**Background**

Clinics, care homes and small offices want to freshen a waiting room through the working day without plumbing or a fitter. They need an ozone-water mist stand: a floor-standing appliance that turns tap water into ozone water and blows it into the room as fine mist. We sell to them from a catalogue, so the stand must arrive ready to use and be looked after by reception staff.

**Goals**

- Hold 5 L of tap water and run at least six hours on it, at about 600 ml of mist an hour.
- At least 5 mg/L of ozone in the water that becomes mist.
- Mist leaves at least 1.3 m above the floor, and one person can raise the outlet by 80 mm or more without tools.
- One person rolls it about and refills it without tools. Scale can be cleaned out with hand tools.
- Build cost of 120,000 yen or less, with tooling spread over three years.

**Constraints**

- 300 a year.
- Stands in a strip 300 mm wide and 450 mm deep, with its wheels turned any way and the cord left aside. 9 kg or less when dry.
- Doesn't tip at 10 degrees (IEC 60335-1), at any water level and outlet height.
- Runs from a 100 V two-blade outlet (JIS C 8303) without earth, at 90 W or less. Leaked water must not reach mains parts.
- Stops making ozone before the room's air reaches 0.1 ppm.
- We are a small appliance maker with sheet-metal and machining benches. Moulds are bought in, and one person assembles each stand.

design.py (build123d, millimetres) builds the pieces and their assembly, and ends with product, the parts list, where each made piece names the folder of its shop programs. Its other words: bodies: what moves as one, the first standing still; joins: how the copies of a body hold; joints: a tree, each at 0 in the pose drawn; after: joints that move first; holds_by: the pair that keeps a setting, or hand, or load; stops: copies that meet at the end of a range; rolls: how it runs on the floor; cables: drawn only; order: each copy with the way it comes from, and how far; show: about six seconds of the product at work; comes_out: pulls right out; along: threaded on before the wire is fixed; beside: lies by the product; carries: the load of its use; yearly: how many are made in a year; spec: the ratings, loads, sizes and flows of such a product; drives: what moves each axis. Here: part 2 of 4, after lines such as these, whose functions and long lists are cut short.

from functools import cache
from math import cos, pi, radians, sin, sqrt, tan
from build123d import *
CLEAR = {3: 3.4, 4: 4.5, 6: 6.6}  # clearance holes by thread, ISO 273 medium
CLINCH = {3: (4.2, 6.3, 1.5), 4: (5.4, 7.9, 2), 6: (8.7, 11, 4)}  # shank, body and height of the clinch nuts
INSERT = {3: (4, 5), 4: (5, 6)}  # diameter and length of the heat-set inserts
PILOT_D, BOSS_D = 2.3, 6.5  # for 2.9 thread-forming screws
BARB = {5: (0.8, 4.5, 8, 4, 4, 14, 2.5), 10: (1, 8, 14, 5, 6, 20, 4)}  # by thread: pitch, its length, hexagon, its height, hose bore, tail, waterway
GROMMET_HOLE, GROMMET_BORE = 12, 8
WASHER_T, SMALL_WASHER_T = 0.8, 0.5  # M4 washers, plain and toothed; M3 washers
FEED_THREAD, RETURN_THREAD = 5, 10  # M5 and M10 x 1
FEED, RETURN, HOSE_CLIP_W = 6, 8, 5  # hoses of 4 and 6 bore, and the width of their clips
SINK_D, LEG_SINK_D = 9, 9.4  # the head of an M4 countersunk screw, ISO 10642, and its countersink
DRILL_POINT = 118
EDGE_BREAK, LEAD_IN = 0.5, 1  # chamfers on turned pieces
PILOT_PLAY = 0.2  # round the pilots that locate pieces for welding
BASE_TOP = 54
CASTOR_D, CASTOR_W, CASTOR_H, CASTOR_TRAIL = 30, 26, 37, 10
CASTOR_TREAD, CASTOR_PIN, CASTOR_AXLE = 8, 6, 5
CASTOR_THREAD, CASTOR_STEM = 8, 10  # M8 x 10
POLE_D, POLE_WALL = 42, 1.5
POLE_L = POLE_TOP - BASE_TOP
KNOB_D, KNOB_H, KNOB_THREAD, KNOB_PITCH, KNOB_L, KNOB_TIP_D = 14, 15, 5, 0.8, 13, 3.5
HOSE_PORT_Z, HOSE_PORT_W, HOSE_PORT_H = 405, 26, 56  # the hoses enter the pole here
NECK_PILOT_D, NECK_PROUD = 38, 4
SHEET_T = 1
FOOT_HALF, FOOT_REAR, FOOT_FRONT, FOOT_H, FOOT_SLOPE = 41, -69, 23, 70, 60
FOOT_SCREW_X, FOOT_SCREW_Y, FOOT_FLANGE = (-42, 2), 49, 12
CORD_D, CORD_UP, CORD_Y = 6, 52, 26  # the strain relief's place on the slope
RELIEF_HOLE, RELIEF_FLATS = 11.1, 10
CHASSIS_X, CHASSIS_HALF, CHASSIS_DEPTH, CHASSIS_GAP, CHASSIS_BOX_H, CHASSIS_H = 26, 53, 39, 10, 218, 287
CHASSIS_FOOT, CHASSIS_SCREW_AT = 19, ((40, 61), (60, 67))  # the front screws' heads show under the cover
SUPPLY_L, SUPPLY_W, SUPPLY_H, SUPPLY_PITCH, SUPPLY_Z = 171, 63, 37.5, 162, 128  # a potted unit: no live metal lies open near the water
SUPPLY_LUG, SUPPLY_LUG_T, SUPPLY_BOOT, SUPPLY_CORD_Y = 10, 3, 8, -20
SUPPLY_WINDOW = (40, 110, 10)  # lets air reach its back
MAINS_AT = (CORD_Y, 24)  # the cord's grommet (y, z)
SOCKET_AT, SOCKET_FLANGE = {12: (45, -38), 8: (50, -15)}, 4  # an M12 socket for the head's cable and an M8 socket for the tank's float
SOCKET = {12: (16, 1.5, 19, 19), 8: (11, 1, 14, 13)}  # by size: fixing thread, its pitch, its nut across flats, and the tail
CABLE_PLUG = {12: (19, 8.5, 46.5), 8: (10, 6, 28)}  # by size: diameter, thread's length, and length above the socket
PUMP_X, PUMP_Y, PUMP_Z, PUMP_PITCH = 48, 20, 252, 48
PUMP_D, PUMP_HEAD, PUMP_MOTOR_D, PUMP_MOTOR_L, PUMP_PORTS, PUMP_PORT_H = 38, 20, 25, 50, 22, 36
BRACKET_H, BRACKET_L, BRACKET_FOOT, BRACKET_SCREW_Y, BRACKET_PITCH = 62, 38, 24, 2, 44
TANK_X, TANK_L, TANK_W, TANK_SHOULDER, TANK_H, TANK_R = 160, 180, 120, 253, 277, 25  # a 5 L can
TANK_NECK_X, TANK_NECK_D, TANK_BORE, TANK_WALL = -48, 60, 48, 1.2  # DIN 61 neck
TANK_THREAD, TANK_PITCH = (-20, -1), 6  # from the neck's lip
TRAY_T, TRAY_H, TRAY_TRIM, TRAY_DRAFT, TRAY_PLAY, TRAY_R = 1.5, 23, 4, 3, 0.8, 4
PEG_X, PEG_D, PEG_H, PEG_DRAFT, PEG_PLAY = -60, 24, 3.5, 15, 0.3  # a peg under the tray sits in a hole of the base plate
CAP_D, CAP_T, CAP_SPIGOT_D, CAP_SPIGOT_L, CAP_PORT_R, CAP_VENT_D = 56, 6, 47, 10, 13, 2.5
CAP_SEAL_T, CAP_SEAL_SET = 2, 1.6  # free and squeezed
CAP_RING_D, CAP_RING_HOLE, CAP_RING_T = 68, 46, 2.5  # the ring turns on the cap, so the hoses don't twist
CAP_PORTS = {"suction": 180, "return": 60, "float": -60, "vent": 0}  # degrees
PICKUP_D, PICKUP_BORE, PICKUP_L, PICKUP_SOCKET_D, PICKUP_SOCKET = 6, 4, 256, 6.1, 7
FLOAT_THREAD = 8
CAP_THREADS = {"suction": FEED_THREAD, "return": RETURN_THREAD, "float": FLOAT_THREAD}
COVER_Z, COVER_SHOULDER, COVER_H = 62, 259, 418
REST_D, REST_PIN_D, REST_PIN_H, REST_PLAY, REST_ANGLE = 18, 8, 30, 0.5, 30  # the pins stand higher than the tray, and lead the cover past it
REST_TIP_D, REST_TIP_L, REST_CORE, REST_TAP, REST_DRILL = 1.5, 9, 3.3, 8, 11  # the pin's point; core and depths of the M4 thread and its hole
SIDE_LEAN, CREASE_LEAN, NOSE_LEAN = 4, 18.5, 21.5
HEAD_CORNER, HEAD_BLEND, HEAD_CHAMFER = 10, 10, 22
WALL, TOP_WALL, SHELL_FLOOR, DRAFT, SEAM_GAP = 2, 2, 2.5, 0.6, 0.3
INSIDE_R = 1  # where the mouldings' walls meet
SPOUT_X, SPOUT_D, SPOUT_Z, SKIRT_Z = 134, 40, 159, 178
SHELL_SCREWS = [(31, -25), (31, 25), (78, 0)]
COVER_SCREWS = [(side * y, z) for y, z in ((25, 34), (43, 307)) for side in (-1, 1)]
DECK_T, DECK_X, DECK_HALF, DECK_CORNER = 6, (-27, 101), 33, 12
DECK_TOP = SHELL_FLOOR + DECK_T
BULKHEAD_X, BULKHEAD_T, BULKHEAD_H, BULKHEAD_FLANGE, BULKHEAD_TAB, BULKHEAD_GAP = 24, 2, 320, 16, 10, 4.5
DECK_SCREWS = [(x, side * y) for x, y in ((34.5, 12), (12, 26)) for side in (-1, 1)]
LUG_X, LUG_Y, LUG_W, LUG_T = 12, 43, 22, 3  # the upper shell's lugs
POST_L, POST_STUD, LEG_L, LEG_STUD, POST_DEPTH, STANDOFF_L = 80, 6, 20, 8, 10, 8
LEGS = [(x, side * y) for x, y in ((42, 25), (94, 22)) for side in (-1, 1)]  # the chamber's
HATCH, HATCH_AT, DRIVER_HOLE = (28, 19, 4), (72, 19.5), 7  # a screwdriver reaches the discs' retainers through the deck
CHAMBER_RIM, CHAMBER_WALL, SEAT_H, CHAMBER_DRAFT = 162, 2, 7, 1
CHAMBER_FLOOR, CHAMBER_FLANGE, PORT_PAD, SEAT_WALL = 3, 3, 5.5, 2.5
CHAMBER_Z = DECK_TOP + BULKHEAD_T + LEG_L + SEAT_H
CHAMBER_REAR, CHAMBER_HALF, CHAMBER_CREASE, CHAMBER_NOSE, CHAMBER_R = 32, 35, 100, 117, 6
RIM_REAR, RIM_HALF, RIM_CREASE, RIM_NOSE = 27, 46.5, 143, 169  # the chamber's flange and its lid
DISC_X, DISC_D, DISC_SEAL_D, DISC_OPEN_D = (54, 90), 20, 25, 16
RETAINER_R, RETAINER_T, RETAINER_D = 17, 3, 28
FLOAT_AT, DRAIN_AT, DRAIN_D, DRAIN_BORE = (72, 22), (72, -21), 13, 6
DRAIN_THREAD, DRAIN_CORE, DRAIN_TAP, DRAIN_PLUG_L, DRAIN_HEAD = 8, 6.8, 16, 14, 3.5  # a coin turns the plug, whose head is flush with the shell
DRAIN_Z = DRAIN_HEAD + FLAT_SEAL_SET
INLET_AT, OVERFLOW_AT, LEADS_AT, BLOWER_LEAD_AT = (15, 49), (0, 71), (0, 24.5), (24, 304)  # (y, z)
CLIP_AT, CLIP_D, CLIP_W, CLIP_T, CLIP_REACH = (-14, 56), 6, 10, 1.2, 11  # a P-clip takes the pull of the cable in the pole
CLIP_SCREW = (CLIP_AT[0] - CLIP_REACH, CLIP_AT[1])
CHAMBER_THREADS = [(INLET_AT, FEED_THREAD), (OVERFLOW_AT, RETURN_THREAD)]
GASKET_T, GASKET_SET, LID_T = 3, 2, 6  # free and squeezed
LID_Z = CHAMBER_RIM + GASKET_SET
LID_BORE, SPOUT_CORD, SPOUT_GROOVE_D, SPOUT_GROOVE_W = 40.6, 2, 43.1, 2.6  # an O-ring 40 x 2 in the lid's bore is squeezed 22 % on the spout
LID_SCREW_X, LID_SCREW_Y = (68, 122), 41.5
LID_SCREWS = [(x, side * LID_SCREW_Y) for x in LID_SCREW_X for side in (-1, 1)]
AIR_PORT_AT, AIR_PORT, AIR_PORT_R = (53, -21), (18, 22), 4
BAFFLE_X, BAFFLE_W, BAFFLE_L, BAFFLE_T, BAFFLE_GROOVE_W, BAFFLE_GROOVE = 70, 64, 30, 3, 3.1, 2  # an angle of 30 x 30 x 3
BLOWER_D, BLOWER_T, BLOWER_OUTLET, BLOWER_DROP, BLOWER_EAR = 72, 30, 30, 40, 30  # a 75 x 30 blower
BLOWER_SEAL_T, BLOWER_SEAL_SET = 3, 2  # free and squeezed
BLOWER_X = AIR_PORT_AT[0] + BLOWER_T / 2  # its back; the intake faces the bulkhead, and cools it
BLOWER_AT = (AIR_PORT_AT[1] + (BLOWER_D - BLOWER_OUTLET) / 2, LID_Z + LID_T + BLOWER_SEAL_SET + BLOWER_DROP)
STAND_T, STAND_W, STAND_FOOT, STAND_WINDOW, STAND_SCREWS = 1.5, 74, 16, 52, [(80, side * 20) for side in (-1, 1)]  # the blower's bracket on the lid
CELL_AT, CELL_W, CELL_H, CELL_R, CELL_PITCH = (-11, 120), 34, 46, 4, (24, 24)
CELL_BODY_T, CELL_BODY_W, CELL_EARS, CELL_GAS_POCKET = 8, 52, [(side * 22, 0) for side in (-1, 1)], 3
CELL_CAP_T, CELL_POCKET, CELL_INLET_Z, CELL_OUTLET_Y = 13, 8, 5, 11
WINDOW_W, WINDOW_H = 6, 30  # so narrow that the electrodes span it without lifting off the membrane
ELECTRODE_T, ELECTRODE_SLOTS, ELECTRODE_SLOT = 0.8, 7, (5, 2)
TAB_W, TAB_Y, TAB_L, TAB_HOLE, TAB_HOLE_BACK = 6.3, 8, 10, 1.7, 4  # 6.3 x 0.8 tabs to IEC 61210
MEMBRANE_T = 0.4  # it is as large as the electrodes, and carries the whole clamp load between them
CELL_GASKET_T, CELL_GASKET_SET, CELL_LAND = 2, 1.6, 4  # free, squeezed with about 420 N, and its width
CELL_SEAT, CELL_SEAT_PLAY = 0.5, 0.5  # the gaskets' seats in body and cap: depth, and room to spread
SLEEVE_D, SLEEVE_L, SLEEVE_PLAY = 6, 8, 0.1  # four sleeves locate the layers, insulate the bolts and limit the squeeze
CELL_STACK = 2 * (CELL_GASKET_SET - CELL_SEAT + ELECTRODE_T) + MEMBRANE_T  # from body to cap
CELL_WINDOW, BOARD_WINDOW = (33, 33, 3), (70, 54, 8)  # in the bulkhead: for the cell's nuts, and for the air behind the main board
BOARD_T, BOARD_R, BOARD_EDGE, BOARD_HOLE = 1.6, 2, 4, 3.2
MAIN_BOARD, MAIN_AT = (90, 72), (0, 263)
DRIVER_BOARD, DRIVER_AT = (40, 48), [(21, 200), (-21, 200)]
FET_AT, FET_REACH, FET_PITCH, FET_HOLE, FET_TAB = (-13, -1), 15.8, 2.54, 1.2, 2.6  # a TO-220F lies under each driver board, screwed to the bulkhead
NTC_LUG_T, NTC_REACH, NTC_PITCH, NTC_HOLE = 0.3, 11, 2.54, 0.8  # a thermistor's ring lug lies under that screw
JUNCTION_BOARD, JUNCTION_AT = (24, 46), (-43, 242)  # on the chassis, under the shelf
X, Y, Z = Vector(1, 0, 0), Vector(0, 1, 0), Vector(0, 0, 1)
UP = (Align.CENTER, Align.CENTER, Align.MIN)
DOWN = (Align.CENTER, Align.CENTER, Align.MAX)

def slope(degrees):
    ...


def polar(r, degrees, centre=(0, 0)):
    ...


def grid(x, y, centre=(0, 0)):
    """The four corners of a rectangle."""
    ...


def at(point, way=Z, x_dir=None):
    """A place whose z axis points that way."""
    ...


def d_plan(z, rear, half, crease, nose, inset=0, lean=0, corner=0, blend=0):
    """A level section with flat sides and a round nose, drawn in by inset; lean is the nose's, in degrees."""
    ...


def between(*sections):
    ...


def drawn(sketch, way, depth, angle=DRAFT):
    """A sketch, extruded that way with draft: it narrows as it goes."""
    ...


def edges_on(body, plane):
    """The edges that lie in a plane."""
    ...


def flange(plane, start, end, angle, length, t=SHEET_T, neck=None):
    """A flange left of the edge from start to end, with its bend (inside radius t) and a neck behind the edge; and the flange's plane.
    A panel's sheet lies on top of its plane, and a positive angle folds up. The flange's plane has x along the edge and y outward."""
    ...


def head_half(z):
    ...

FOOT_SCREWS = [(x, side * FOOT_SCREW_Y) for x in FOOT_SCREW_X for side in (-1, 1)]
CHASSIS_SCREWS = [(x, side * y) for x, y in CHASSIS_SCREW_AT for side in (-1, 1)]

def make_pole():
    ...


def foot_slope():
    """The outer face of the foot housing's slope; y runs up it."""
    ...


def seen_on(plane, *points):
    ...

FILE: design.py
def make_foot_housing():
    t, inside = SHEET_T, foot_slope().offset(-SHEET_T)
    half, knee = FOOT_HALF - 3 * t, FOOT_H / sin(radians(FOOT_SLOPE)) - 2 * t * slope(FOOT_SLOPE / 2)
    with BuildPart() as housing:
        with BuildSketch(inside):
            with Locations((0, 1.5 * t)):
                Rectangle(2 * half, knee - 1.5 * t, align=(Align.CENTER, Align.MIN))
            with BuildSketch(mode=Mode.SUBTRACT):  # for the strain relief
                with Locations((-CORD_Y, CORD_UP)):
                    Circle(RELIEF_HOLE / 2)
                    Rectangle(RELIEF_HOLE + 1, RELIEF_FLATS, mode=Mode.INTERSECT)
        extrude(amount=t)
        roof_x = FOOT_REAR + FOOT_H / slope(FOOT_SLOPE) + 2 * t * slope(FOOT_SLOPE / 2)
        add(flange(inside, (-half, knee), (half, knee), -FOOT_SLOPE, FOOT_FRONT - roof_x)[0])
        with BuildSketch(Plane.XY.offset(FOOT_H)):  # the notch for the pole
            with Locations((POLE_D / 2, 0)):
                SlotCenterToCenter(POLE_D, POLE_D + 1)
        extrude(amount=2 * t, both=True, mode=Mode.SUBTRACT)
        for side in (-1, 1):
            edge = [(-side * (half + t), s) for s in (6 * t, knee - 2 * t)]
            bend, cheek = flange(inside, *edge[::side], -90, t / 2)
            add(bend)
            low, high = (inside.offset(-t).from_local_coords(p) for p in edge)
            with BuildSketch(cheek):
                Polygon(*seen_on(cheek, low, high, (roof_x + t, 0, FOOT_H), (FOOT_FRONT, 0, FOOT_H), (FOOT_FRONT, 0, low.Z))[::side], align=None)
            extrude(amount=t, dir=cheek.z_dir)
            ends = seen_on(cheek, (FOOT_SCREW_X[0] - 10, 0, 2 * t), (FOOT_SCREW_X[1] + 10, 0, 2 * t))
            add(flange(cheek, *ends[::side], 90, FOOT_FLANGE)[0])
        with Locations(*FOOT_SCREWS):
            Hole(CLEAR[4] / 2, 2 * t)
    return housing.part


WEB = Plane((CHASSIS_X, 0, 0), Y, X)  # the chassis' back; on it, points are (y, z)
SUPPLY_SCREWS, BRACKET_SCREWS = ([(y, z + side * pitch / 2) for side in (-1, 1)] for y, z, pitch in ((0, SUPPLY_Z, SUPPLY_PITCH), (BRACKET_SCREW_Y, PUMP_Z, BRACKET_PITCH)))
JUNCTION_HOLES = [(0, side * (JUNCTION_BOARD[1] / 2 - BOARD_EDGE)) for side in (-1, 1)]
JUNCTION_SCREWS = [(JUNCTION_AT[0] + u, JUNCTION_AT[1] + v) for u, v in JUNCTION_HOLES]


def make_supply_chassis():
    t, half = SHEET_T, CHASSIS_HALF - 3 * SHEET_T
    top = [(y, CHASSIS_H - 2 * t) for y in (-half, PUMP_Y + 2 * t)]
    with BuildPart() as chassis:
        with BuildSketch(WEB):
            Polygon((-half, CHASSIS_GAP), (half, CHASSIS_GAP), (half, CHASSIS_BOX_H), (top[1][0], CHASSIS_BOX_H), *top[::-1], align=None)
            for places, d in ((SUPPLY_SCREWS + BRACKET_SCREWS, CLINCH[4][0]), (JUNCTION_SCREWS, CLINCH[3][0]), ([MAINS_AT], GROMMET_HOLE)):
                with Locations(*places):
                    Circle(d / 2, mode=Mode.SUBTRACT)
            with Locations((0, SUPPLY_Z)):
                RectangleRounded(*SUPPLY_WINDOW, mode=Mode.SUBTRACT)
        extrude(amount=t)
        add(flange(WEB, *top, 90, CHASSIS_DEPTH - 6 * t)[0])  # a shelf for the sockets, which is also a roof over the pump's motor and the junction board
        for side in (-1, 1):
            edge = [(side * (half + t), z) for z in (CHASSIS_BOX_H - 2 * t, CHASSIS_GAP + 2 * t)]
            wall, plane = flange(WEB, *edge[::side], 90, CHASSIS_DEPTH - 2 * t)
            add(wall)
            ends = seen_on(plane, (CHASSIS_SCREW_AT[0][0] - 7, 0, 2 * t), (CHASSIS_X + CHASSIS_DEPTH, 0, 2 * t))
            add(flange(plane, *ends[::-side], -90, CHASSIS_FOOT, neck=CHASSIS_GAP + t)[0])
        for places, d in (*[([(*p, CHASSIS_H)], SOCKET[size][0] + 0.2) for size, p in SOCKET_AT.items()], (CHASSIS_SCREWS, CLEAR[4])):
            with Locations(*places):
                Hole(d / 2, 2 * t)
    return chassis.part


PUMP_SCREWS = [(PUMP_X, PUMP_Y, PUMP_Z + side * PUMP_PITCH / 2) for side in (-1, 1)]


def make_pump_bracket():
    t, face = SHEET_T, Plane((PUMP_X, PUMP_Y, PUMP_Z), X, -Y)
    rear = CHASSIS_X + 3 * t - PUMP_X
    with BuildPart() as bracket:
        with BuildSketch(face) as plate:
            with Locations((rear, 0)):
                Rectangle(BRACKET_L, BRACKET_H, align=(Align.MIN, Align.CENTER))
            fillet(plate.vertices().group_by(Axis.X)[-1], 6)
            Circle(PUMP_MOTOR_D / 2 + 0.5, mode=Mode.SUBTRACT)
            with GridLocations(0, PUMP_PITCH, 1, 2):
                Circle(CLINCH[3][0] / 2, mode=Mode.SUBTRACT)
        extrude(amount=t)
        add(flange(face, (rear, -BRACKET_H / 2), (rear, BRACKET_H / 2), 90, BRACKET_FOOT)[0])
        with Locations(*[WEB.location * Pos(p) for p in BRACKET_SCREWS]):
            Hole(CLEAR[4] / 2, 3 * t)
    return bracket.part


# ================================================================ tank fittings
def tray_body(out):
    """The room in the tray; grown by out, its outside."""
    grow = TRAY_PLAY + out
    with BuildPart() as body:
        with BuildSketch(Plane.XY.offset(TRAY_T - out)):
            RectangleRounded(TANK_L + 2 * grow, TANK_W + 2 * grow, TANK_R + grow)
        extrude(amount=TRAY_H + out + TRAY_TRIM)
        draft([f for f in body.faces() if abs(f.normal_at().Z) < 0.5], Plane.XY.offset(TRAY_T), -TRAY_DRAFT)
        fillet(body.faces().sort_by(Axis.Z)[0].edges(), TRAY_R + out)
        with Locations((PEG_X, 0, TRAY_T - out)):
            root = PEG_D / 2 - (TRAY_T - out) * slope(45 - PEG_DRAFT / 2)
            Cone(root - PEG_H * slope(PEG_DRAFT), root, PEG_H, align=DOWN)
        fillet(body.faces().sort_by(Axis.Z)[0].edges(), out + 0.5)
    return body.part


def make_tank_tray():
    with BuildPart() as tray:
        add(tray_body(TRAY_T))
        add(tray_body(0), mode=Mode.SUBTRACT)
        split(bisect_by=Plane.XY.offset(TRAY_H), keep=Keep.BOTTOM)
    return tray.part


def cap_port(name):
    return polar(CAP_PORT_R, CAP_PORTS[name])


def make_tank_cap():
    with BuildPart() as cap:
        Cylinder(CAP_D / 2, CAP_T, align=UP)
        Cylinder(CAP_SPIGOT_D / 2, CAP_SPIGOT_L, align=DOWN)
        rims = cap.edges().filter_by(GeomType.CIRCLE).sort_by(Axis.Z)
        chamfer([rims[0], rims[-1]], LEAD_IN)
        for name, d in (*CAP_THREADS.items(), ("vent", CAP_VENT_D)):
            with Locations(cap_port(name)):
                Hole(d / 2)
        with Locations((*cap_port("suction"), -CAP_SPIGOT_L)):  # socket for the pickup tube
            Hole(PICKUP_SOCKET_D / 2, PICKUP_SOCKET)
    return cap.part


def make_pickup_tube():
    with BuildPart() as tube:
        Cylinder(PICKUP_D / 2, PICKUP_L, align=DOWN)
        Hole(PICKUP_BORE / 2)
    return tube.part


REST_H = COVER_Z - BASE_TOP


def make_cover_rest():
    with BuildPart() as rest:
        Cylinder(REST_D / 2, REST_H, align=UP)
        with Locations((0, 0, REST_H + REST_PIN_H - REST_TIP_L)):
            Cylinder(REST_PIN_D / 2, REST_PIN_H - REST_TIP_L, align=DOWN)
            Cone(REST_PIN_D / 2, REST_TIP_D / 2, REST_TIP_L, align=UP)
        Hole(4 / 2, REST_TAP)
        Hole(REST_CORE / 2, REST_DRILL)
        with Locations((0, 0, REST_DRILL)):
            Cone(REST_CORE / 2, 0, REST_CORE / 2 / slope(DRILL_POINT / 2), align=UP, mode=Mode.SUBTRACT)
    return rest.part


# ================================================================ the head's frame
def hatches(more=0):
    """The openings under the discs' screws, reaching so much more outward; the drain passes through one."""
    with BuildSketch() as openings:
        with Locations(*[(HATCH_AT[0], side * (HATCH_AT[1] + more / 2)) for side in (-1, 1)]):
            RectangleRounded(HATCH[0], HATCH[1] + more, HATCH[2])
        with Locations((DISC_X[0] - RETAINER_R, 0)):
            Circle(DRIVER_HOLE / 2)
    return openings.sketch


def make_deck():
    with BuildPart() as deck:
        with BuildSketch(Plane.XY.offset(SHELL_FLOOR)):
            with Locations((sum(DECK_X) / 2, 0)):
                RectangleRounded(DECK_X[1] - DECK_X[0], 2 * DECK_HALF, DECK_CORNER)
            add(hatches(), mode=Mode.SUBTRACT)
        extrude(amount=DECK_T)
        for places, d in (([(0, 0)], NECK_PILOT_D + PILOT_PLAY), (DECK_SCREWS + SHELL_SCREWS, 4)):  # the last are M4
            with Locations(*places):
                Hole(d / 2)
        with Locations(*[at((*p, SHELL_FLOOR), -Z) for p in LEGS]):
            CounterSinkHole(CLEAR[4] / 2, LEG_SINK_D / 2, counter_sink_angle=90)
    return deck.part


BULKHEAD = Plane((BULKHEAD_X, 0, 0), Y, X)  # the bulkhead's back; on it, points are (y, z)
CELL_SCREWS = [(CELL_AT[0] - u, CELL_AT[1] + v) for u, v in CELL_EARS]
LUG_SCREWS = [(LUG_X, side * LUG_Y) for side in (-1, 1)]


def board_holes(size, centre=(0, 0)):
    return grid(size[0] - 2 * BOARD_EDGE, size[1] - 2 * BOARD_EDGE, centre)


BOARD_SCREWS = board_holes(MAIN_BOARD, MAIN_AT) + [p for centre in DRIVER_AT for p in board_holes(DRIVER_BOARD, centre)]
FET_SCREWS = [(y - FET_AT[0], z + FET_AT[1]) for y, z in DRIVER_AT]


def make_bulkhead():
    t = BULKHEAD_T
    low, high = DECK_TOP + 2 * t, BULKHEAD_H - 2 * t
    half = lambda z: head_half(z) - BULKHEAD_GAP - 3 * t
    with BuildPart() as bulkhead:
        with BuildSketch(BULKHEAD):
            rows = [(half(low + 4 * t), low), (half(low + 4 * t), low + 4 * t), (half(high - 4 * t), high - 4 * t), (half(high - 4 * t), high)]
            Polygon(*rows, *[(-y, z) for y, z in rows[::-1]], align=None)
            for places, d in (
                (COVER_SCREWS + [CLIP_SCREW], CLINCH[4][0]),
                (CELL_SCREWS + BOARD_SCREWS + FET_SCREWS, CLINCH[3][0]),
                ([LEADS_AT, BLOWER_LEAD_AT], GROMMET_HOLE),
                ([INLET_AT], BARB[FEED_THREAD][2] + 6),  # a socket spanner reaches the barbs through these
                ([OVERFLOW_AT], BARB[RETURN_THREAD][2] + 6),
            ):
                with Locations(*places):
                    Circle(d / 2, mode=Mode.SUBTRACT)
            for place, window in ((CELL_AT, CELL_WINDOW), (MAIN_AT, BOARD_WINDOW)):
                with Locations(place):
                    RectangleRounded(*window, mode=Mode.SUBTRACT)
        extrude(amount=t)
        add(flange(BULKHEAD, (rows[0][0], low), (-rows[0][0], low), 90, DECK_X[1] - BULKHEAD_X - 2 * t, t)[0])  # foot
        fillet(bulkhead.edges().filter_by(Axis.Z).group_by(Axis.X)[-1], DECK_CORNER)
        add(flange(BULKHEAD, (-rows[-1][0], high), (rows[-1][0], high), -90, BULKHEAD_X - t - LUG_X + LUG_W / 2 + 2, t)[0])  # shelf
        for side in (-1, 1):
            edge = [(side * (half(z) + t), z) for z in (high - 5 * t, low + 5 * t)]
            wall, plane = flange(BULKHEAD, *edge[::side], -90, BULKHEAD_FLANGE, t, neck=1.25 * t)
            add(wall)
            knee = DECK_TOP + 2 * t * (1 - sin(radians(SIDE_LEAN)))  # each side stands on a tab of its own
            ends = seen_on(plane, *[(x, side * (head_half(knee) - BULKHEAD_GAP), knee) for x in (BULKHEAD_X - t - BULKHEAD_FLANGE, BULKHEAD_X - 3 * t)])
            add(flange(plane, *ends[::side], SIDE_LEAN - 90, BULKHEAD_TAB, t, neck=8 * t)[0])
        extrude(hatches(2 * HATCH[2]), amount=DECK_TOP + 2 * t, mode=Mode.SUBTRACT)
        for places, z, d in ((LEGS + DECK_SCREWS, DECK_TOP, CLEAR[4]), (LUG_SCREWS, BULKHEAD_H, CLINCH[4][0])):
            with Locations(*[(*p, z) for p in places]):
                Hole(d / 2, 2 * t)
    return bulkhead.part


# ================================================================ reaction chamber
SEAT_Z = CHAMBER_Z - SEAT_H
DISCS = [Location((x, 0, SEAT_Z), turn) for x, turn in zip(DISC_X, (180, 0))]
RETAINER_SCREWS = [disc * Pos(polar(RETAINER_R, a)) for disc in DISCS for a in (0, 120, 240)]


def chamber_plan(z, inset=0):
    rise = z - CHAMBER_Z
    grow = rise * slope(CHAMBER_DRAFT)
    outline = (CHAMBER_REAR - grow, CHAMBER_HALF + grow, CHAMBER_CREASE + rise * slope(CREASE_LEAN), CHAMBER_NOSE + rise * slope(NOSE_LEAN))
    return d_plan(z, *outline, inset, NOSE_LEAN, corner=CHAMBER_R, blend=HEAD_BLEND)


def rim_plan(z):
    return d_plan(z, RIM_REAR, RIM_HALF, RIM_CREASE, RIM_NOSE, corner=CHAMBER_R, blend=HEAD_BLEND)


def chamber_port(y, z):
    """A place on the chamber's back, facing out."""
    return at((CHAMBER_REAR - (z - CHAMBER_Z) * slope(CHAMBER_DRAFT), y, z), (-1, 0, -slope(CHAMBER_DRAFT)), Y)


@cache
def chamber_blank():
    with BuildPart() as blank:
        add(between(chamber_plan(CHAMBER_Z), chamber_plan(CHAMBER_RIM)))
        fillet(edges_on(blank, Plane.XY.offset(CHAMBER_Z)), INSIDE_R + CHAMBER_WALL)
        extrude(rim_plan(CHAMBER_RIM), amount=CHAMBER_FLANGE, dir=-Z)
        fillet(blank.faces().filter_by(Plane.XY).sort_by(Axis.Z)[1].inner_wires()[0].edges(), INSIDE_R)  # under the flange
        with BuildSketch(Plane.XY.offset(CHAMBER_RIM - 1), mode=Mode.PRIVATE) as lugs:  # a pair of bosses for the lid's inserts
            SlotCenterToCenter(2 * LID_SCREW_Y, 2 * INSERT[3][0] + 1, rotation=90)
        with Locations(*[(x, 0) for x in LID_SCREW_X]):
            add(drawn(lugs.sketch, -Z, INSERT[3][1] + 3))
        with BuildSketch(Plane.XY.offset(CHAMBER_Z + 1), mode=Mode.PRIVATE) as seat:  # a disc's seat, with its three screw bosses
            Circle(DISC_SEAL_D / 2 + SEAT_WALL)
            with PolarLocations(RETAINER_R, 3):
                Circle(BOSS_D / 2)
        with Locations(*[disc * Pos(0, 0, -SEAT_Z) for disc in DISCS]):
            add(drawn(seat.sketch, -Z, SEAT_H + 1))
        fillet(blank.edges(Select.NEW), INSIDE_R)
        with Locations(*[(*p, SEAT_Z) for p in LEGS]):  # feet, with inserts
            Cone(INSERT[4][0], INSERT[4][0] + 0.1, SEAT_H, align=UP)
            Cone(INSERT[4][0] / 2 - 0.08, INSERT[4][0] / 2 - 0.17, LEG_STUD + 0.5, align=UP, mode=Mode.SUBTRACT)
        fillet(edges_on(blank, Plane.XY.offset(CHAMBER_Z)).filter_by(lambda e: e.is_closed), INSIDE_R)  # the feet's roots
        with Locations((*DRAIN_AT, DRAIN_Z)):
            Cone(DRAIN_D / 2 - 0.35, DRAIN_D / 2, CHAMBER_Z - DRAIN_Z, align=UP)
        with Locations(*DISCS):
            Cone(DISC_SEAL_D / 2 + 0.1, DISC_SEAL_D / 2, SEAT_H, align=UP, mode=Mode.SUBTRACT)
        with Locations(*RETAINER_SCREWS):
            Hole(PILOT_D / 2, SEAT_H + 1.2)
    return blank.part


@cache
def chamber_room():
    floor = CHAMBER_Z + CHAMBER_FLOOR
    with BuildPart() as room:
        add(between(chamber_plan(floor, CHAMBER_WALL), chamber_plan(CHAMBER_RIM + 1, CHAMBER_WALL)))
        with BuildSketch(Plane.XY.offset(floor), mode=Mode.PRIVATE) as pad:  # thickens the wall for the barbs' threads
            with Locations((CHAMBER_REAR, (INLET_AT[0] + OVERFLOW_AT[0]) / 2 - 1)):
                Rectangle(2 * PORT_PAD, INLET_AT[0] + 18)
        add(drawn(pad.sketch, Z, OVERFLOW_AT[1] - floor + 10, CHAMBER_DRAFT), mode=Mode.SUBTRACT)
        fillet(edges_on(room, Plane.XY.offset(floor)), INSIDE_R)
        for places, d in (([(x, 0) for x in DISC_X], DISC_OPEN_D), ([FLOAT_AT], FLOAT_THREAD + 0.3)):
            with Locations(*[(*p, CHAMBER_Z - 0.5) for p in places]):
                Cylinder(d / 2, CHAMBER_FLOOR + 1, align=UP)
        with Locations((*DRAIN_AT, -1)):
            Cone(DRAIN_BORE / 2, DRAIN_BORE / 2 + 0.4, floor + 2, align=UP)
        with Locations(*[(*p, CHAMBER_RIM) for p in LID_SCREWS]):
            Cylinder(INSERT[3][0] / 2 - 0.1, 2 * INSERT[3][1] + 3)
    return room.part


def make_chamber():
    with BuildPart() as chamber:
        add(chamber_blank())
        add(chamber_room(), mode=Mode.SUBTRACT)
        for place, thread in CHAMBER_THREADS:
            with Locations(chamber_port(*place)):
                Hole(thread / 2, 2 * PORT_PAD)
        with Locations((*DRAIN_AT, DRAIN_Z)):
            Hole(DRAIN_THREAD / 2, DRAIN_TAP)
            Hole(DRAIN_CORE / 2, CHAMBER_Z)
    return chamber.part


def make_disc_retainer():
    with BuildPart() as retainer:
        with BuildSketch() as outline:
            Circle(RETAINER_D / 2)
            with PolarLocations(RETAINER_R / 2, 3):
                SlotCenterToCenter(RETAINER_R, 8)
            fillet([v for v in outline.vertices() if Vector(v).length < RETAINER_D / 2 + 0.1 and abs(v.Y) > 1], 2)
            Circle(DISC_OPEN_D / 2, mode=Mode.SUBTRACT)
            with PolarLocations(RETAINER_R, 3):
                Circle(CLEAR[3] / 2, mode=Mode.SUBTRACT)
        extrude(amount=RETAINER_T)
    return retainer.part

def make_lid_gasket():
    """All of it lies between the lid and the chamber's flange."""
    with BuildPart() as gasket:
        with BuildSketch():
            add(rim_plan(0))
            add(Pos(0, 0, -CHAMBER_RIM) * chamber_plan(CHAMBER_RIM, CHAMBER_WALL), mode=Mode.SUBTRACT)
            with Locations(*LID_SCREWS):
                Circle(CLEAR[3] / 2, mode=Mode.SUBTRACT)
        extrude(amount=GASKET_T)
    return gasket.part


def make_chamber_lid():
    with BuildPart() as lid:
        with BuildSketch():
            add(rim_plan(0))
            with Locations(AIR_PORT_AT):
                RectangleRounded(*AIR_PORT, AIR_PORT_R, mode=Mode.SUBTRACT)
        extrude(amount=LID_T)
        with Locations((SPOUT_X, 0, LID_T)):
            CounterSinkHole(LID_BORE / 2, LID_BORE / 2 + EDGE_BREAK, counter_sink_angle=90)
        with Locations((SPOUT_X, 0, LID_T / 2)):  # the O-ring's groove
            Cylinder(SPOUT_GROOVE_D / 2, SPOUT_GROOVE_W, mode=Mode.SUBTRACT)
        for places, d in ((LID_SCREWS, CLEAR[3]), (STAND_SCREWS, 4)):  # the last are M4
            with Locations(*places):
                Hole(d / 2)
        with BuildSketch():  # the baffle's groove
            with Locations((BAFFLE_X, 0)):
                SlotCenterToCenter(BAFFLE_W, BAFFLE_GROOVE_W, rotation=90)
        extrude(amount=BAFFLE_GROOVE, mode=Mode.SUBTRACT)
    return lid.part


def make_baffle():
    """A hood under the air port: it hides the blower from both fountains, and sends the air down the rear wall and over the water."""
    with BuildPart() as baffle:
        with BuildSketch(Plane.XZ):
            for size in ((BAFFLE_T, BAFFLE_L), (BAFFLE_L, BAFFLE_T)):
                Rectangle(*size, align=Align.MIN)
        extrude(amount=BAFFLE_W / 2, both=True)
    return baffle.part


STAND = Plane((BLOWER_X, *BLOWER_AT), Y, X)  # the face that the blower lies on, with the origin on its axis
BLOWER_SCREWS = [(side * BLOWER_EAR, -side * BLOWER_EAR) for side in (-1, 1)]


def make_blower_bracket():
    t, knee = STAND_T, 2 * STAND_T - BLOWER_DROP - BLOWER_SEAL_SET
    with BuildPart() as bracket:
        with BuildSketch(STAND) as upright:
            with Locations((0, knee)):
                Rectangle(STAND_W, STAND_W / 2 - knee, align=(Align.CENTER, Align.MIN))
            fillet(upright.vertices().group_by(Axis.Y)[-1], STAND_W / 2 - BLOWER_EAR)
            Circle(STAND_WINDOW / 2, mode=Mode.SUBTRACT)
            with Locations(*BLOWER_SCREWS):
                Circle(CLINCH[4][0] / 2, mode=Mode.SUBTRACT)
        extrude(amount=t)
        add(flange(STAND, (STAND_W / 2, knee), (-STAND_W / 2, knee), 90, STAND_FOOT, t)[0])
        with Locations(*[(*p, LID_Z + LID_T) for p in STAND_SCREWS]):
            Hole(CLEAR[4] / 2, 2 * t)
    return bracket.part


def make_blower_gasket():
    with BuildPart() as gasket:
        with BuildSketch():
            RectangleRounded(BLOWER_T, BLOWER_OUTLET + 2, 2)
            RectangleRounded(BLOWER_T - 6, BLOWER_OUTLET - 4, 1, mode=Mode.SUBTRACT)
        extrude(amount=BLOWER_SEAL_T)
    return gasket.part


# ================================================================ electrolytic cell
def cell_window(out=0):
    """The window over the electrodes' slots, grown by out."""
    with BuildSketch() as window:
        SlotOverall(WINDOW_H + 2 * out, WINDOW_W + 2 * out, rotation=90)
    return window.sketch


def make_cell_body():
    with BuildPart() as body:
        with BuildSketch():
            RectangleRounded(CELL_BODY_W, CELL_H, CELL_R)
        extrude(amount=CELL_BODY_T)
        for out, depth in ((CELL_LAND + CELL_SEAT_PLAY, CELL_SEAT), (0, CELL_GAS_POCKET)):
            with BuildSketch(Plane.XY.offset(CELL_BODY_T)):
                add(cell_window(out))
            extrude(amount=-depth, mode=Mode.SUBTRACT)
        with Locations(*grid(*CELL_PITCH), *CELL_EARS):
            Hole(CLEAR[3] / 2)
    return body.part


CELL_INLET = at((0, -CELL_H / 2, CELL_INLET_Z), -Y, X)
CELL_OUTLET = Pos(0, CELL_OUTLET_Y, CELL_CAP_T)


def make_cell_cap():
    with BuildPart() as cap:
        with BuildSketch():
            RectangleRounded(CELL_W, CELL_H, CELL_R)
        extrude(amount=CELL_CAP_T)
        for out, depth in ((CELL_LAND + CELL_SEAT_PLAY, CELL_SEAT), (0, CELL_POCKET)):
            extrude(cell_window(out), amount=depth, mode=Mode.SUBTRACT)
        with GridLocations(*CELL_PITCH, 2, 2):
            Hole(CLEAR[3] / 2)
            Hole((SLEEVE_D + SLEEVE_PLAY) / 2, SLEEVE_L - CELL_STACK)
        with Locations(CELL_INLET):
            Hole(FEED_THREAD / 2, (CELL_H - WINDOW_H + WINDOW_W) / 2)
        with Locations(CELL_OUTLET):
            Hole(FEED_THREAD / 2, CELL_CAP_T)
    return cap.part


def make_cell_gasket():
    """The two gaskets are the stack's springs: they press the electrodes on the membrane all round the window."""
    with BuildPart() as gasket:
        with BuildSketch():
            add(cell_window(CELL_LAND))
            add(cell_window(), mode=Mode.SUBTRACT)
        extrude(amount=CELL_GASKET_T)
    return gasket.part


SLOT_PITCH, TAB_TIP = WINDOW_H / ELECTRODE_SLOTS, CELL_H / 2 + TAB_L


def electrode(tab_x):
    """A slotted plate, with a tab for a 6.3 flag receptacle."""
    with BuildPart() as plate:
        with BuildSketch() as outline:
            RectangleRounded(CELL_W, CELL_H, CELL_R)
            with Locations((tab_x, CELL_H / 2)):
                Rectangle(TAB_W, 2 * TAB_L)
            chamfer(outline.vertices().group_by(Axis.Y)[-1], LEAD_IN)
            with Locations((tab_x, TAB_TIP - TAB_HOLE_BACK)):  # for the receptacle's detent
                Circle(TAB_HOLE / 2, mode=Mode.SUBTRACT)
            with GridLocations(0, SLOT_PITCH, 1, ELECTRODE_SLOTS):
                SlotOverall(*ELECTRODE_SLOT, mode=Mode.SUBTRACT)
            with GridLocations(*CELL_PITCH, 2, 2):
                Circle((SLEEVE_D + SLEEVE_PLAY) / 2, mode=Mode.SUBTRACT)
        extrude(amount=ELECTRODE_T)
    return plate.part


def make_cathode():
    return electrode(-TAB_Y)


# ================================================================ boards
def bare_board(size, holes):
    with BuildPart() as board:
        with BuildSketch():
            RectangleRounded(*size, BOARD_R)
            with Locations(*holes):
                Circle(BOARD_HOLE / 2, mode=Mode.SUBTRACT)
        extrude(amount=BOARD_T)
    return board.part


def make_main_board():
    return bare_board(MAIN_BOARD, board_holes(MAIN_BOARD))


def make_junction_board():
    return bare_board(JUNCTION_BOARD, JUNCTION_HOLES)


def make_driver_board():
    with BuildPart() as board:
        add(bare_board(DRIVER_BOARD, board_holes(DRIVER_BOARD)))
        with Locations(FET_AT):
            Hole(DRIVER_HOLE / 2)  # the transistor's screw goes in through this
            with Locations((FET_REACH, 0)):
                with GridLocations(0, FET_PITCH, 1, 3):
                    Hole(FET_HOLE / 2)
            with Locations((0, -NTC_REACH)):
                with GridLocations(NTC_PITCH, 0, 2, 1):
                    Hole(NTC_HOLE / 2)
    return board.part


# ================================================================ bought: fasteners and fittings
HEADS = {("pan", 3): (5.6, 2.4), ("pan", 2.9): (5.5, 2.4), ("button", 3): (5.7, 1.65), ("button", 4): (7.6, 2.2), ("cap", 4): (7, 4)}  # ISO 7045, 7049, 7380, 4762


def hexagon(af, low, high):
    with BuildPart() as prism:
        with BuildSketch(Plane.XY.offset(low)):
            RegularPolygon(af / 2, 6, major_radius=False)
        extrude(amount=high - low)
    return prism.part


def make_screw(head, d, length):
    across_head, high = HEADS[head, d]
    with BuildPart() as screw:
        Cylinder(across_head / 2, high, align=UP)
        fillet(screw.edges().sort_by(Axis.Z)[-1], high * {"button": 0.85, "pan": 0.55, "cap": 0.1}[head])
        Cylinder(d / 2, length, align=DOWN)
        chamfer(screw.edges().sort_by(Axis.Z)[0], d * (0.38 if d == 2.9 else 0.11))
        if head != "pan":
            add(hexagon(3 if head == "cap" else (d + 1) / 2, 0.4 * high, high), mode=Mode.SUBTRACT)
        else:
            with Locations((0, 0, high)):
                for turn in (0, 90):
                    Box(d, d / 4, high / 2, rotation=(0, 0, turn), align=DOWN, mode=Mode.SUBTRACT)
    return screw.part


def make_countersunk_screw():
    """ISO 10642 M4 x 16."""
    with BuildPart() as screw:
        Cone(4 / 2, SINK_D / 2, (SINK_D - 4) / 2, align=DOWN)
        Cylinder(4 / 2, 16, align=DOWN)
        chamfer(screw.edges().sort_by(Axis.Z)[0], 0.4)
        add(hexagon(2.5, -1.7, 0), mode=Mode.SUBTRACT)
    return screw.part


def make_bolt():
    """ISO 4017 M6 x 12."""
    with BuildPart() as bolt:
        add(hexagon(10, 0, 4))
        Cylinder(6 / 2, 12, align=DOWN)
        chamfer(bolt.edges().sort_by(Axis.Z)[0], 0.6)
    return bolt.part


def make_nut(d, af, high):
    with BuildPart() as nut:
        add(hexagon(af, 0, high))
        Hole(d / 2)
    return nut.part


def make_ring(outside, bore, high):
    with BuildPart() as ring:
        Cylinder(outside / 2, high, align=UP)
        Hole(bore / 2)
    return ring.part


def make_clinch_nut(thread):
    shank, body, high = CLINCH[thread]
    with BuildPart() as nut:
        Cylinder(body / 2, high, align=UP)
        Cylinder(shank / 2, 0.9, align=DOWN)
        Hole(thread / 2)
    return nut.part


def make_insert(thread):
    with BuildPart() as insert:
        Cylinder(INSERT[thread][0] / 2, INSERT[thread][1], align=DOWN)
        Hole(thread / 2)
    return insert.part


def make_lock_washer():
    with BuildPart() as washer:
        add(make_ring(8, 4.3, WASHER_T))
        with PolarLocations(4, 8):
            Box(1.8, 1, 2, mode=Mode.SUBTRACT)
    return washer.part


POST_UNDERCUT = 1.5 * 0.7


def make_post(length, stud):
    """A male-female M4 standoff; its stud points down."""
    with BuildPart() as post:
        Cylinder(0.59 * 7, length, align=UP)
        chamfer(post.edges().filter_by(GeomType.CIRCLE), 0.08 * 7)
        with BuildSketch():
            RegularPolygon(7 / 2, 6, major_radius=False, rotation=30)
        extrude(amount=length, mode=Mode.INTERSECT)
        Cylinder(4 / 2 - 0.65 * 0.7, POST_UNDERCUT, align=DOWN)
        with Locations((0, 0, -POST_UNDERCUT)):
            Cylinder(4 / 2, stud - POST_UNDERCUT, align=DOWN)
        chamfer(post.edges().sort_by(Axis.Z)[0], 0.6 * 0.7)
        with Locations((0, 0, length)):
            Hole(4 / 2, POST_DEPTH)
    return post.part


def make_drain_plug():
    with BuildPart() as plug:
        Cylinder(DRAIN_D / 2, DRAIN_HEAD, align=UP)
        Cylinder(DRAIN_THREAD / 2, DRAIN_PLUG_L, align=DOWN)
        ends = plug.edges().filter_by(GeomType.CIRCLE).sort_by(Axis.Z)
        chamfer([ends[0], ends[-1]], EDGE_BREAK)
        with Locations((0, 0, DRAIN_HEAD)):  # the coin's slot
            Box(DRAIN_D, 2.2, 2, align=DOWN, mode=Mode.SUBTRACT)
    return plug.part


def make_hose_clip(d):
    """A spring band, as it sits on its hose; its ears point to +y."""
    with BuildPart() as clip:
        with BuildSketch():
            Circle(d / 2 + 0.7)
            for side in (-1, 1):
                with Locations(Rot(0, 0, side * 25)):
                    Rectangle(0.6, d / 2 + 4, align=(Align.CENTER, Align.MIN))
            Circle(d / 2 + 0.1, mode=Mode.SUBTRACT)
        extrude(amount=HOSE_CLIP_W / 2, both=True)
    return clip.part


def hose_tail(hose, tail):
    """A tail with three barbs, for a hose of this bore."""
    with BuildPart() as barbs:
        Cylinder(hose / 2 - 0.1, tail, align=UP)
        with Locations(*[(0, 0, tail * k / 4) for k in (1, 2, 3)]):
            Cone(hose / 2 + 0.45, hose / 2 - 0.1, tail / 4, align=UP)
    return barbs.part


def make_barb(thread):
    pitch, length, af, high, hose, tail, waterway = BARB[thread]
    with BuildPart() as barb:
        add(hexagon(af, 0, high))
        Cylinder(thread / 2, length, align=DOWN)
        chamfer(barb.edges().sort_by(Axis.Z)[0], 0.6 * pitch)
        with Locations((0, 0, high)):
            add(hose_tail(hose, tail))
        Hole(waterway / 2)
    return barb.part


def make_grommet(t):
    with BuildPart() as grommet:
        with Locations((0, 0, 1), (0, 0, -t - 1)):
            Cylinder(GROMMET_HOLE / 2 + 2, 2)
        fillet(grommet.edges().filter_by(GeomType.CIRCLE), 0.8)
        Cylinder(GROMMET_HOLE / 2, t, align=DOWN)
        Hole(GROMMET_BORE / 2)
        fillet(grommet.edges().filter_by(GeomType.CIRCLE).filter_by(lambda e: abs(e.radius - GROMMET_BORE / 2) < 0.01), 0.4)
    return grommet.part


def make_port_edging():
    with BuildPart() as edging:
        with BuildSketch(Plane((0, 0, 0), Z, X)):
            SlotOverall(HOSE_PORT_H + 4, HOSE_PORT_W + 4)
            SlotOverall(HOSE_PORT_H - 1.6, HOSE_PORT_W - 1.6, mode=Mode.SUBTRACT)
        extrude(amount=POLE_D)
        Cylinder(POLE_D / 2 + 0.8, POLE_L, mode=Mode.INTERSECT)
        Hole(POLE_D / 2 - POLE_WALL - 0.8)
        with Locations((0, 0, BASE_TOP - HOSE_PORT_Z)):
            add(make_pole(), mode=Mode.SUBTRACT)
    return edging.part


def make_plug(outside, high, ribs, stem, length):
    """A push-in plug: a round-edged head on a hollow stem with four ribs."""
    with BuildPart() as plug:
        Cylinder(outside / 2, high, align=UP)
        fillet(plug.edges().sort_by(Axis.Z)[-1], 0.4 * high)
        Cylinder(stem / 2, length, align=DOWN)
        with Locations(*[(0, 0, -length * k / 4.6) for k in range(1, 5)]):
            Cylinder(ribs / 2, 0.9, align=UP)
        Cylinder(stem / 2 - 1.2, length, align=DOWN, mode=Mode.SUBTRACT)
    return plug.part


def make_o_ring(inside, outside, cord):
    """As it sits between two diameters."""
    with BuildPart() as ring:
        Torus((inside + outside) / 4, cord / 2)
    return ring.part


CLIP_UP, CLIP_GRIP = CLIP_D / 2 + CLIP_T, 2 * CLIP_T + 0.2  # the bundle's axis and the screw's seat


def make_lead_clip():
    with BuildPart() as clip:
        with BuildSketch():
            with Locations((CLIP_REACH, 0)):
                Circle(CLIP_W / 2)
                Rectangle(CLIP_REACH, CLIP_W, align=(Align.MAX, Align.CENTER))
                Circle(4.4 / 2, mode=Mode.SUBTRACT)
        extrude(amount=CLIP_GRIP)
        with Locations(at((0, 0, CLIP_UP), Y)):
            Cylinder(CLIP_UP, CLIP_W)
            Hole(CLIP_D / 2)
        with Locations((0, 0, CLIP_T)):  # the gap between its legs
            Box(2 * CLIP_REACH, CLIP_W, CLIP_GRIP - 2 * CLIP_T, align=(Align.MIN, Align.CENTER, Align.MIN), mode=Mode.SUBTRACT)
    return clip.part


def make_pole_knob():
    with BuildPart() as knob:
        Cylinder(KNOB_D / 2, KNOB_H, align=UP)
        fillet(knob.edges().filter_by(GeomType.CIRCLE), 1.5)
        with PolarLocations(KNOB_D / 2 + 0.3, 16):
            Cylinder(0.8, KNOB_H, align=UP, mode=Mode.SUBTRACT)
        Cylinder(KNOB_THREAD / 2, KNOB_L - KNOB_THREAD / 2, align=DOWN)
        Cylinder(KNOB_TIP_D / 2, KNOB_L, align=DOWN)  # dog point
    return knob.part


# ================================================================ bought: castors, with the origin where the stem seats
AXLE = Vector(-CASTOR_TRAIL, 0, CASTOR_D / 2 - CASTOR_H)
CASTOR_COLLAR, CASTOR_WEB = 3, CASTOR_W - 2 * CASTOR_TREAD - 0.6


def make_castor_stem():
    with BuildPart() as stem:
        Cylinder(CASTOR_THREAD / 2, CASTOR_STEM, align=UP)
        chamfer(stem.edges().sort_by(Axis.Z)[-1], 0.8)
        add(hexagon(13, -CASTOR_COLLAR, 0))
        Cylinder(CASTOR_PIN / 2, CASTOR_H / 2, align=DOWN)
    return stem.part


def make_castor_hood():
    with BuildPart() as hood:
        with BuildSketch(Plane(AXLE, X, -Y)):
            Circle(CASTOR_D / 2 + 2.5)
            Rectangle(2 * CASTOR_D, CASTOR_D, rotation=-25, align=(Align.CENTER, Align.MAX), mode=Mode.SUBTRACT)
        extrude(amount=CASTOR_W / 2 - 0.5, both=True)
        fillet(hood.edges().filter_by(GeomType.CIRCLE), 1.2)
        with Locations((0, 0, -CASTOR_COLLAR)):  # the boss that turns on the pin
            Cylinder(CASTOR_PIN + 1, CASTOR_H / 2, align=DOWN)
        with Locations(at(AXLE, Y)):
            Cylinder(CASTOR_D / 3, CASTOR_WEB)
            with Locations((0, 0, (CASTOR_WEB + CASTOR_W) / 2), (0, 0, -(CASTOR_WEB + CASTOR_W) / 2)):
                Cylinder(CASTOR_D / 2 + 0.8, CASTOR_W, mode=Mode.SUBTRACT)
            Hole(CASTOR_AXLE / 2 + 0.1)
        Hole(CASTOR_PIN / 2 + 0.1, CASTOR_H / 2 + 0.2)
    return hood.part


def make_castor_wheels():
    with BuildPart() as wheels:
        with Locations(*[at(AXLE + Y * side * CASTOR_W / 2, side * Y) for side in (-1, 1)]):
            Cylinder(CASTOR_D / 2, CASTOR_TREAD, align=DOWN)
            fillet(wheels.edges().filter_by(GeomType.CIRCLE), 2)
            Cylinder(CASTOR_D / 2 - 4, 1.5, align=DOWN, mode=Mode.SUBTRACT)
            Cylinder(CASTOR_AXLE - 1, 1.5, align=DOWN)
        with Locations(at(AXLE, Y)):
            Cylinder(CASTOR_AXLE / 2, CASTOR_W - 4)
    return wheels.part


def make_castor_brake():
    with BuildPart() as pedal:
        with Locations(Location(AXLE, (0, -60, 0)) * Pos(0, 0, CASTOR_D / 2 + 2.5) * Rot(0, 45, 0)):
            Box(13, CASTOR_W / 2, 2, align=(Align.MAX, Align.CENTER, Align.CENTER))
        fillet(pedal.edges().filter_by(lambda e: e.length < 3).group_by(Axis.X)[0], 3)
        with Locations(at(AXLE, Y)):
            Hole(CASTOR_D / 2 + 2.5)
    return pedal.part


# ================================================================ bought: mains side
SUPPLY_ENDS = [at((side * (SUPPLY_L / 2 - SUPPLY_LUG), SUPPLY_CORD_Y, SUPPLY_H / 2), side * X) for side in (1, -1)]  # the mains cord's, then the 24 V lead's


def make_supply():
    with BuildPart() as supply:
        Box(SUPPLY_L - 2 * SUPPLY_LUG, SUPPLY_W, SUPPLY_H, align=UP)
        fillet(supply.edges().filter_by(Axis.X).group_by(Axis.Z)[-1], 4)
        with BuildSketch():
            RectangleRounded(SUPPLY_L, SUPPLY_W / 3, 3)
        extrude(amount=SUPPLY_LUG_T)
        with Locations(*SUPPLY_ENDS):  # moulded boots
            Cone(6, 4.5, SUPPLY_BOOT, align=UP)
        with GridLocations(SUPPLY_PITCH, 0, 2, 1):
            Hole(CLEAR[4] / 2)
    return supply.part


CUPS = {12: [(-1.95, 1.95), (1.95, 1.95), (0, 0), (1.95, -1.95), (-1.95, -1.95)], 8: [polar(1.7, a) for a in (0, 120, 240)]}  # the sockets' solder cups


def make_socket(size):
    """M12 to IEC 61076-2-101 or M8 to IEC 61076-2-104; its flange lies on z = 0."""
    fixing, _, _, tail = SOCKET[size]
    with BuildPart() as socket:
        Cylinder(fixing / 2 + 2, SOCKET_FLANGE, align=UP)
        Cylinder(fixing / 2, tail - 4, align=DOWN)
        with Locations((0, 0, SOCKET_FLANGE)):
            Hole(size / 2, CABLE_PLUG[size][1] + 0.5)
        with Locations(*[(*p, -tail) for p in CUPS[size]]):
            Cylinder(0.7, 5, align=UP)
    return socket.part


def make_cable_plug(size):
    """Its threaded ring seats on z = 0; the pins and the insert that they enter aren't drawn"""
    d, reach, length = CABLE_PLUG[size]
    with BuildPart() as plug:
        Cylinder(size / 2, reach, align=DOWN)
        Cylinder((d + 1) / 2, 6, align=UP)
        Cylinder(d / 2, length, align=UP)
        chamfer(plug.edges().filter_by(GeomType.CIRCLE).sort_by(Axis.Z)[-1], size / 4)
    return plug.part


def make_power_transistor():
    """A fully insulated TO-220F with the origin under its screw; its leads are bent up through the board."""
    with BuildPart() as transistor:
        with Locations((-3.3, 0)):
            Box(15.9, 10.2, FET_TAB, align=(Align.MIN, Align.CENTER, Align.MIN))
        with Locations((3.3, 0)):
            Box(9.3, 10.2, 4.6, align=(Align.MIN, Align.CENTER, Align.MIN))
        with Locations((FET_REACH + 0.25, 0, FET_TAB)):
            with GridLocations(0, FET_PITCH, 1, 3):
                Box(4, 0.9, 0.5, align=(Align.MAX, Align.CENTER, Align.MIN))
                Box(0.5, 0.9, 6, align=(Align.MAX, Align.CENTER, Align.MIN))
        Hole(3.2 / 2)
    return transistor.part


def make_thermistor():
    """A bead crimped into a ring lug, with the origin under its screw; its leads are bent up through the board."""
    with BuildPart() as thermistor:
        Cylinder(5.5 / 2, NTC_LUG_T, align=UP)
        Box(3, 4, NTC_LUG_T, align=(Align.CENTER, Align.MAX, Align.MIN))
        with Locations((0, -3.5)):
            Box(3.2, 5, 2, align=(Align.CENTER, Align.MAX, Align.MIN))
        with Locations((0, -NTC_REACH - 0.2, 0.8)):
            with GridLocations(NTC_PITCH, 0, 2, 1):
                Box(0.4, 3, 0.4, align=(Align.CENTER, Align.MIN, Align.MIN))
                Box(0.4, 0.4, 5.5, align=(Align.CENTER, Align.MIN, Align.MIN))
        Hole(3.2 / 2)
    return thermistor.part


def make_strain_relief():
    with BuildPart() as bush:
        Cylinder(RELIEF_HOLE / 2 - 0.1, SHEET_T + 0.1, align=DOWN)
        with Locations((0, 0, -SHEET_T - 0.1)):  # snaps behind the sheet
            Cone(RELIEF_HOLE / 2 - 0.9, RELIEF_HOLE / 2 + 0.5, 8, align=DOWN)
        Box(2 * RELIEF_HOLE, RELIEF_FLATS - 0.2, 2 * RELIEF_HOLE, mode=Mode.INTERSECT)
        Cylinder(RELIEF_HOLE / 2 + 1.5, 6, align=UP)
        fillet(bush.edges().sort_by(Axis.Z)[-1], 0.8)
        Hole(CORD_D / 2)
    return bush.part


PLUG_W, PLUG_H, PLUG_L = 23, 14, 38


def make_mains_plug():
    """Two flat blades to JIS C 8303; the cord leaves along z."""
    with BuildPart() as plug:
        for z, size in ((0, (PLUG_W, PLUG_H, 4)), (12, (PLUG_W, PLUG_H, 4)), (PLUG_L - 10, (13, 11, 4)), (PLUG_L, (9, 8, 3))):
            with BuildSketch(Plane.XY.offset(z)):
                RectangleRounded(*size)
        loft(ruled=True)
    return plug.part


def make_mains_plug_pins():
    with BuildPart() as pins:
        with GridLocations(12.7, 0, 2, 1):
            Box(1.5, 6.35, 17, align=DOWN)
    return pins.part


# ================================================================ bought: water side
def make_tank():
    with BuildPart() as tank:
        for inset, mode in ((0, Mode.ADD), (TANK_WALL, Mode.SUBTRACT)):
            with BuildPart(mode=mode) as body:
                with BuildSketch(Plane.XY.offset(inset)):
                    RectangleRounded(TANK_L - 2 * inset, TANK_W - 2 * inset, TANK_R - inset)
                extrude(amount=TANK_SHOULDER - 2 * inset)
                fillet(body.edges().filter_by(Plane.XY), 8 - inset)
                with Locations((TANK_NECK_X, 0, TANK_SHOULDER - 5)):
                    Cylinder(TANK_BORE / 2 + TANK_WALL + 1 if not inset else TANK_BORE / 2, TANK_H - TANK_SHOULDER + 5, align=UP)
        with BuildSketch(Plane.XY.offset(TANK_H + TANK_THREAD[0])):  # the ring's thread, left plain
            with Locations((TANK_NECK_X, 0)):
                Circle(TANK_NECK_D / 2)
                Circle(TANK_BORE / 2 + 1, mode=Mode.SUBTRACT)
        extrude(amount=TANK_THREAD[1] - TANK_THREAD[0])
        with BuildSketch(Plane((30, 0, TANK_SHOULDER - 0.5), X, -Y)) as handle:
            Rectangle(84, TANK_H - TANK_SHOULDER, align=(Align.CENTER, Align.MIN))
            fillet(handle.vertices().group_by(Axis.Y)[-1], 14)
            Rectangle(64, TANK_H - TANK_SHOULDER - 7, align=(Align.CENTER, Align.MIN), mode=Mode.SUBTRACT)
        extrude(amount=9, both=True)
    return tank.part


RING_SEAT = CAP_SEAL_SET + CAP_T  # above the neck's lip


def make_cap_ring():
    """The origin lies on the neck's lip."""
    with BuildPart() as ring:
        with Locations((0, 0, TANK_THREAD[0])):
            Cylinder(CAP_RING_D / 2, RING_SEAT + CAP_RING_T - TANK_THREAD[0], align=UP)
        with PolarLocations(CAP_RING_D / 2 + 1, 18):  # flutes for the fingers
            Cylinder(2.5, CAP_RING_D, mode=Mode.SUBTRACT)
        with Locations((0, 0, RING_SEAT)):
            Cylinder(TANK_NECK_D / 2, CAP_RING_D, align=DOWN, mode=Mode.SUBTRACT)
        Hole(CAP_RING_HOLE / 2)
    return ring.part


def make_tank_vent():
    with BuildPart() as vent:
        Cylinder(7.6 / 2, 0.3, align=UP)
    return vent.part


def make_strainer():
    with BuildPart() as strainer:
        with Locations((0, 0, 8)):
            Cylinder(7, 22, align=DOWN)
            Hole(PICKUP_SOCKET_D / 2, 8)
            Hole(PICKUP_BORE / 2, 20)
        with Locations((0, 0, -10), (0, 0, -7), (0, 0, -4)):
            Box(14, 3, 0.8, mode=Mode.SUBTRACT)
    return strainer.part


def make_float_stem(stud, *levels):
    """A stem with a reed switch at each level, and a collar and a clip for its float; its M8 thread points down."""
    with BuildPart() as stem:
        add(hexagon(12, 0, 3))
        Cylinder(FLOAT_THREAD / 2, stud, align=DOWN)
        Cylinder(3, levels[-1], align=UP)
        with Locations(*[(0, 0, level - below) for level in levels for below in (2, 24)]):
            Cylinder(5, 1, align=UP)
    return stem.part


def make_float():
    with BuildPart() as body:
        Cylinder(8.5, 15, align=UP)
        fillet(body.edges().filter_by(GeomType.CIRCLE), 2)
        Hole(3.4)
    return body.part


PUMP_FLANGE, (FEED_BORE, FEED_TAIL) = 2, BARB[FEED_THREAD][4:6]
PUMP_TAILS = [at((side * PUMP_PORTS / 2, PUMP_PORT_H - FEED_TAIL, PUMP_HEAD / 2 + 1), Y, Z) for side in (-1, 1)]  # suction, then delivery


def make_pump_body():
    """Its flange lies on z = 0, the gear motor below it; the ports point to +y."""
    with BuildPart() as pump:
        with BuildSketch():
            SlotCenterToCenter(PUMP_PITCH, 10, rotation=90)
        extrude(amount=PUMP_FLANGE)
        Cylinder(PUMP_D / 2, PUMP_HEAD, align=UP)
        Cylinder(PUMP_MOTOR_D / 2, PUMP_MOTOR_L, align=DOWN)
        chamfer(pump.edges().sort_by(Axis.Z)[0], 1)
        with Locations(*PUMP_TAILS):
            Cylinder(4.5, PUMP_PORT_H - FEED_TAIL, align=DOWN)
            add(hose_tail(FEED_BORE, FEED_TAIL))
            Hole(1.3, PUMP_PORT_H - FEED_TAIL)
        with Locations((0, 0, PUMP_HEAD)):
            Hole(PUMP_D / 2 - 2.5, PUMP_HEAD - 2 * PUMP_FLANGE)
        Hole(2.05, 10)
        with GridLocations(0, PUMP_PITCH, 1, 2):
            Hole(CLEAR[3] / 2)
    return pump.part


def make_pump_rotor():
    with BuildPart() as rotor:
        with Locations((0, 0, 2 * PUMP_FLANGE)):
            Cylinder(2, 12, align=DOWN)
            Cylinder(4, PUMP_HEAD - 7, align=UP)
            with PolarLocations(9.5, 3):  # the rollers
                Cylinder(4.5, PUMP_HEAD - 7, align=UP)
        with Locations((0, 0, PUMP_HEAD - 4.5)):
            Cylinder(11, 1.5, align=UP)
    return rotor.part


def make_pump_tube():
    with BuildPart() as tube:
        with BuildSketch(Plane.XY.offset(2 * PUMP_FLANGE + 3)):
            Circle(PUMP_D / 2 - 2.5)
            Circle(PUMP_D / 2 - 4.7, mode=Mode.SUBTRACT)
            Rectangle(PUMP_PORTS - 6, PUMP_D, align=(Align.CENTER, Align.MIN), mode=Mode.SUBTRACT)
        extrude(amount=8)
    return tube.part


def make_pump_cover():
    with BuildPart() as cover:
        with Locations((0, 0, PUMP_HEAD)):
            Cylinder(PUMP_D / 2, 1.5, align=UP)
    return cover.part


DISC_T, DISC_UP, DISC_SQUEEZE = 1.2, 4.5, 0.6


def make_disc_seal():
    with BuildPart() as seal:
        with Locations((0, 0, -DISC_SQUEEZE)):
            Cylinder(DISC_SEAL_D / 2 - 0.3, SEAT_H + 2 * DISC_SQUEEZE, align=UP)
        Hole(DISC_OPEN_D / 2)
        add(make_disc(), mode=Mode.SUBTRACT)
    return seal.part


def make_disc():
    with BuildPart() as disc:
        with Locations((0, 0, DISC_UP)):
            Cylinder(DISC_D / 2, DISC_T, align=UP)
    return disc.part


def make_anode():
    return electrode(TAB_Y)


def make_membrane():
    with BuildPart() as membrane:
        with BuildSketch():
            RectangleRounded(CELL_W, CELL_H, CELL_R)
            with GridLocations(0, SLOT_PITCH * (ELECTRODE_SLOTS - 1), 1, 2):  # water and hydrogen pass here
                SlotOverall(*ELECTRODE_SLOT, mode=Mode.SUBTRACT)
            with GridLocations(*CELL_PITCH, 2, 2):
                Circle((SLEEVE_D + SLEEVE_PLAY) / 2, mode=Mode.SUBTRACT)
        extrude(amount=MEMBRANE_T)
    return membrane.part


# ================================================================ bought: blower, with its back on z = 0 and its outlet toward -y
BLOWER_INLET, IMPELLER_D = 48, 60


def make_blower_housing():
    with BuildPart() as housing:
        for wall, mode in ((0, Mode.ADD), (2, Mode.SUBTRACT)):
            with BuildSketch(Plane.XY.offset(wall)):
                Circle(BLOWER_D / 2 - wall)
                with Locations(((BLOWER_D - BLOWER_OUTLET) / 2, 0)):
                    Rectangle(BLOWER_OUTLET - 2 * wall, BLOWER_DROP, align=(Align.CENTER, Align.MAX))
            extrude(amount=BLOWER_T - 2 * wall, mode=mode)
        with BuildSketch():
            SlotCenterToCenter(2 * sqrt(2) * BLOWER_EAR, 10, rotation=45)
            Circle(BLOWER_D / 2 - 1, mode=Mode.SUBTRACT)
            with Locations((BLOWER_EAR, BLOWER_EAR), (-BLOWER_EAR, -BLOWER_EAR)):
                Circle(CLEAR[4] / 2, mode=Mode.SUBTRACT)
        extrude(amount=3)
        with Locations((0, 0, BLOWER_T)):
            Hole(BLOWER_INLET / 2, 3)
        Cylinder(12, 14, align=UP)  # the stator
        Cylinder(1.55, 2 * BLOWER_T, align=UP, mode=Mode.SUBTRACT)
    return housing.part
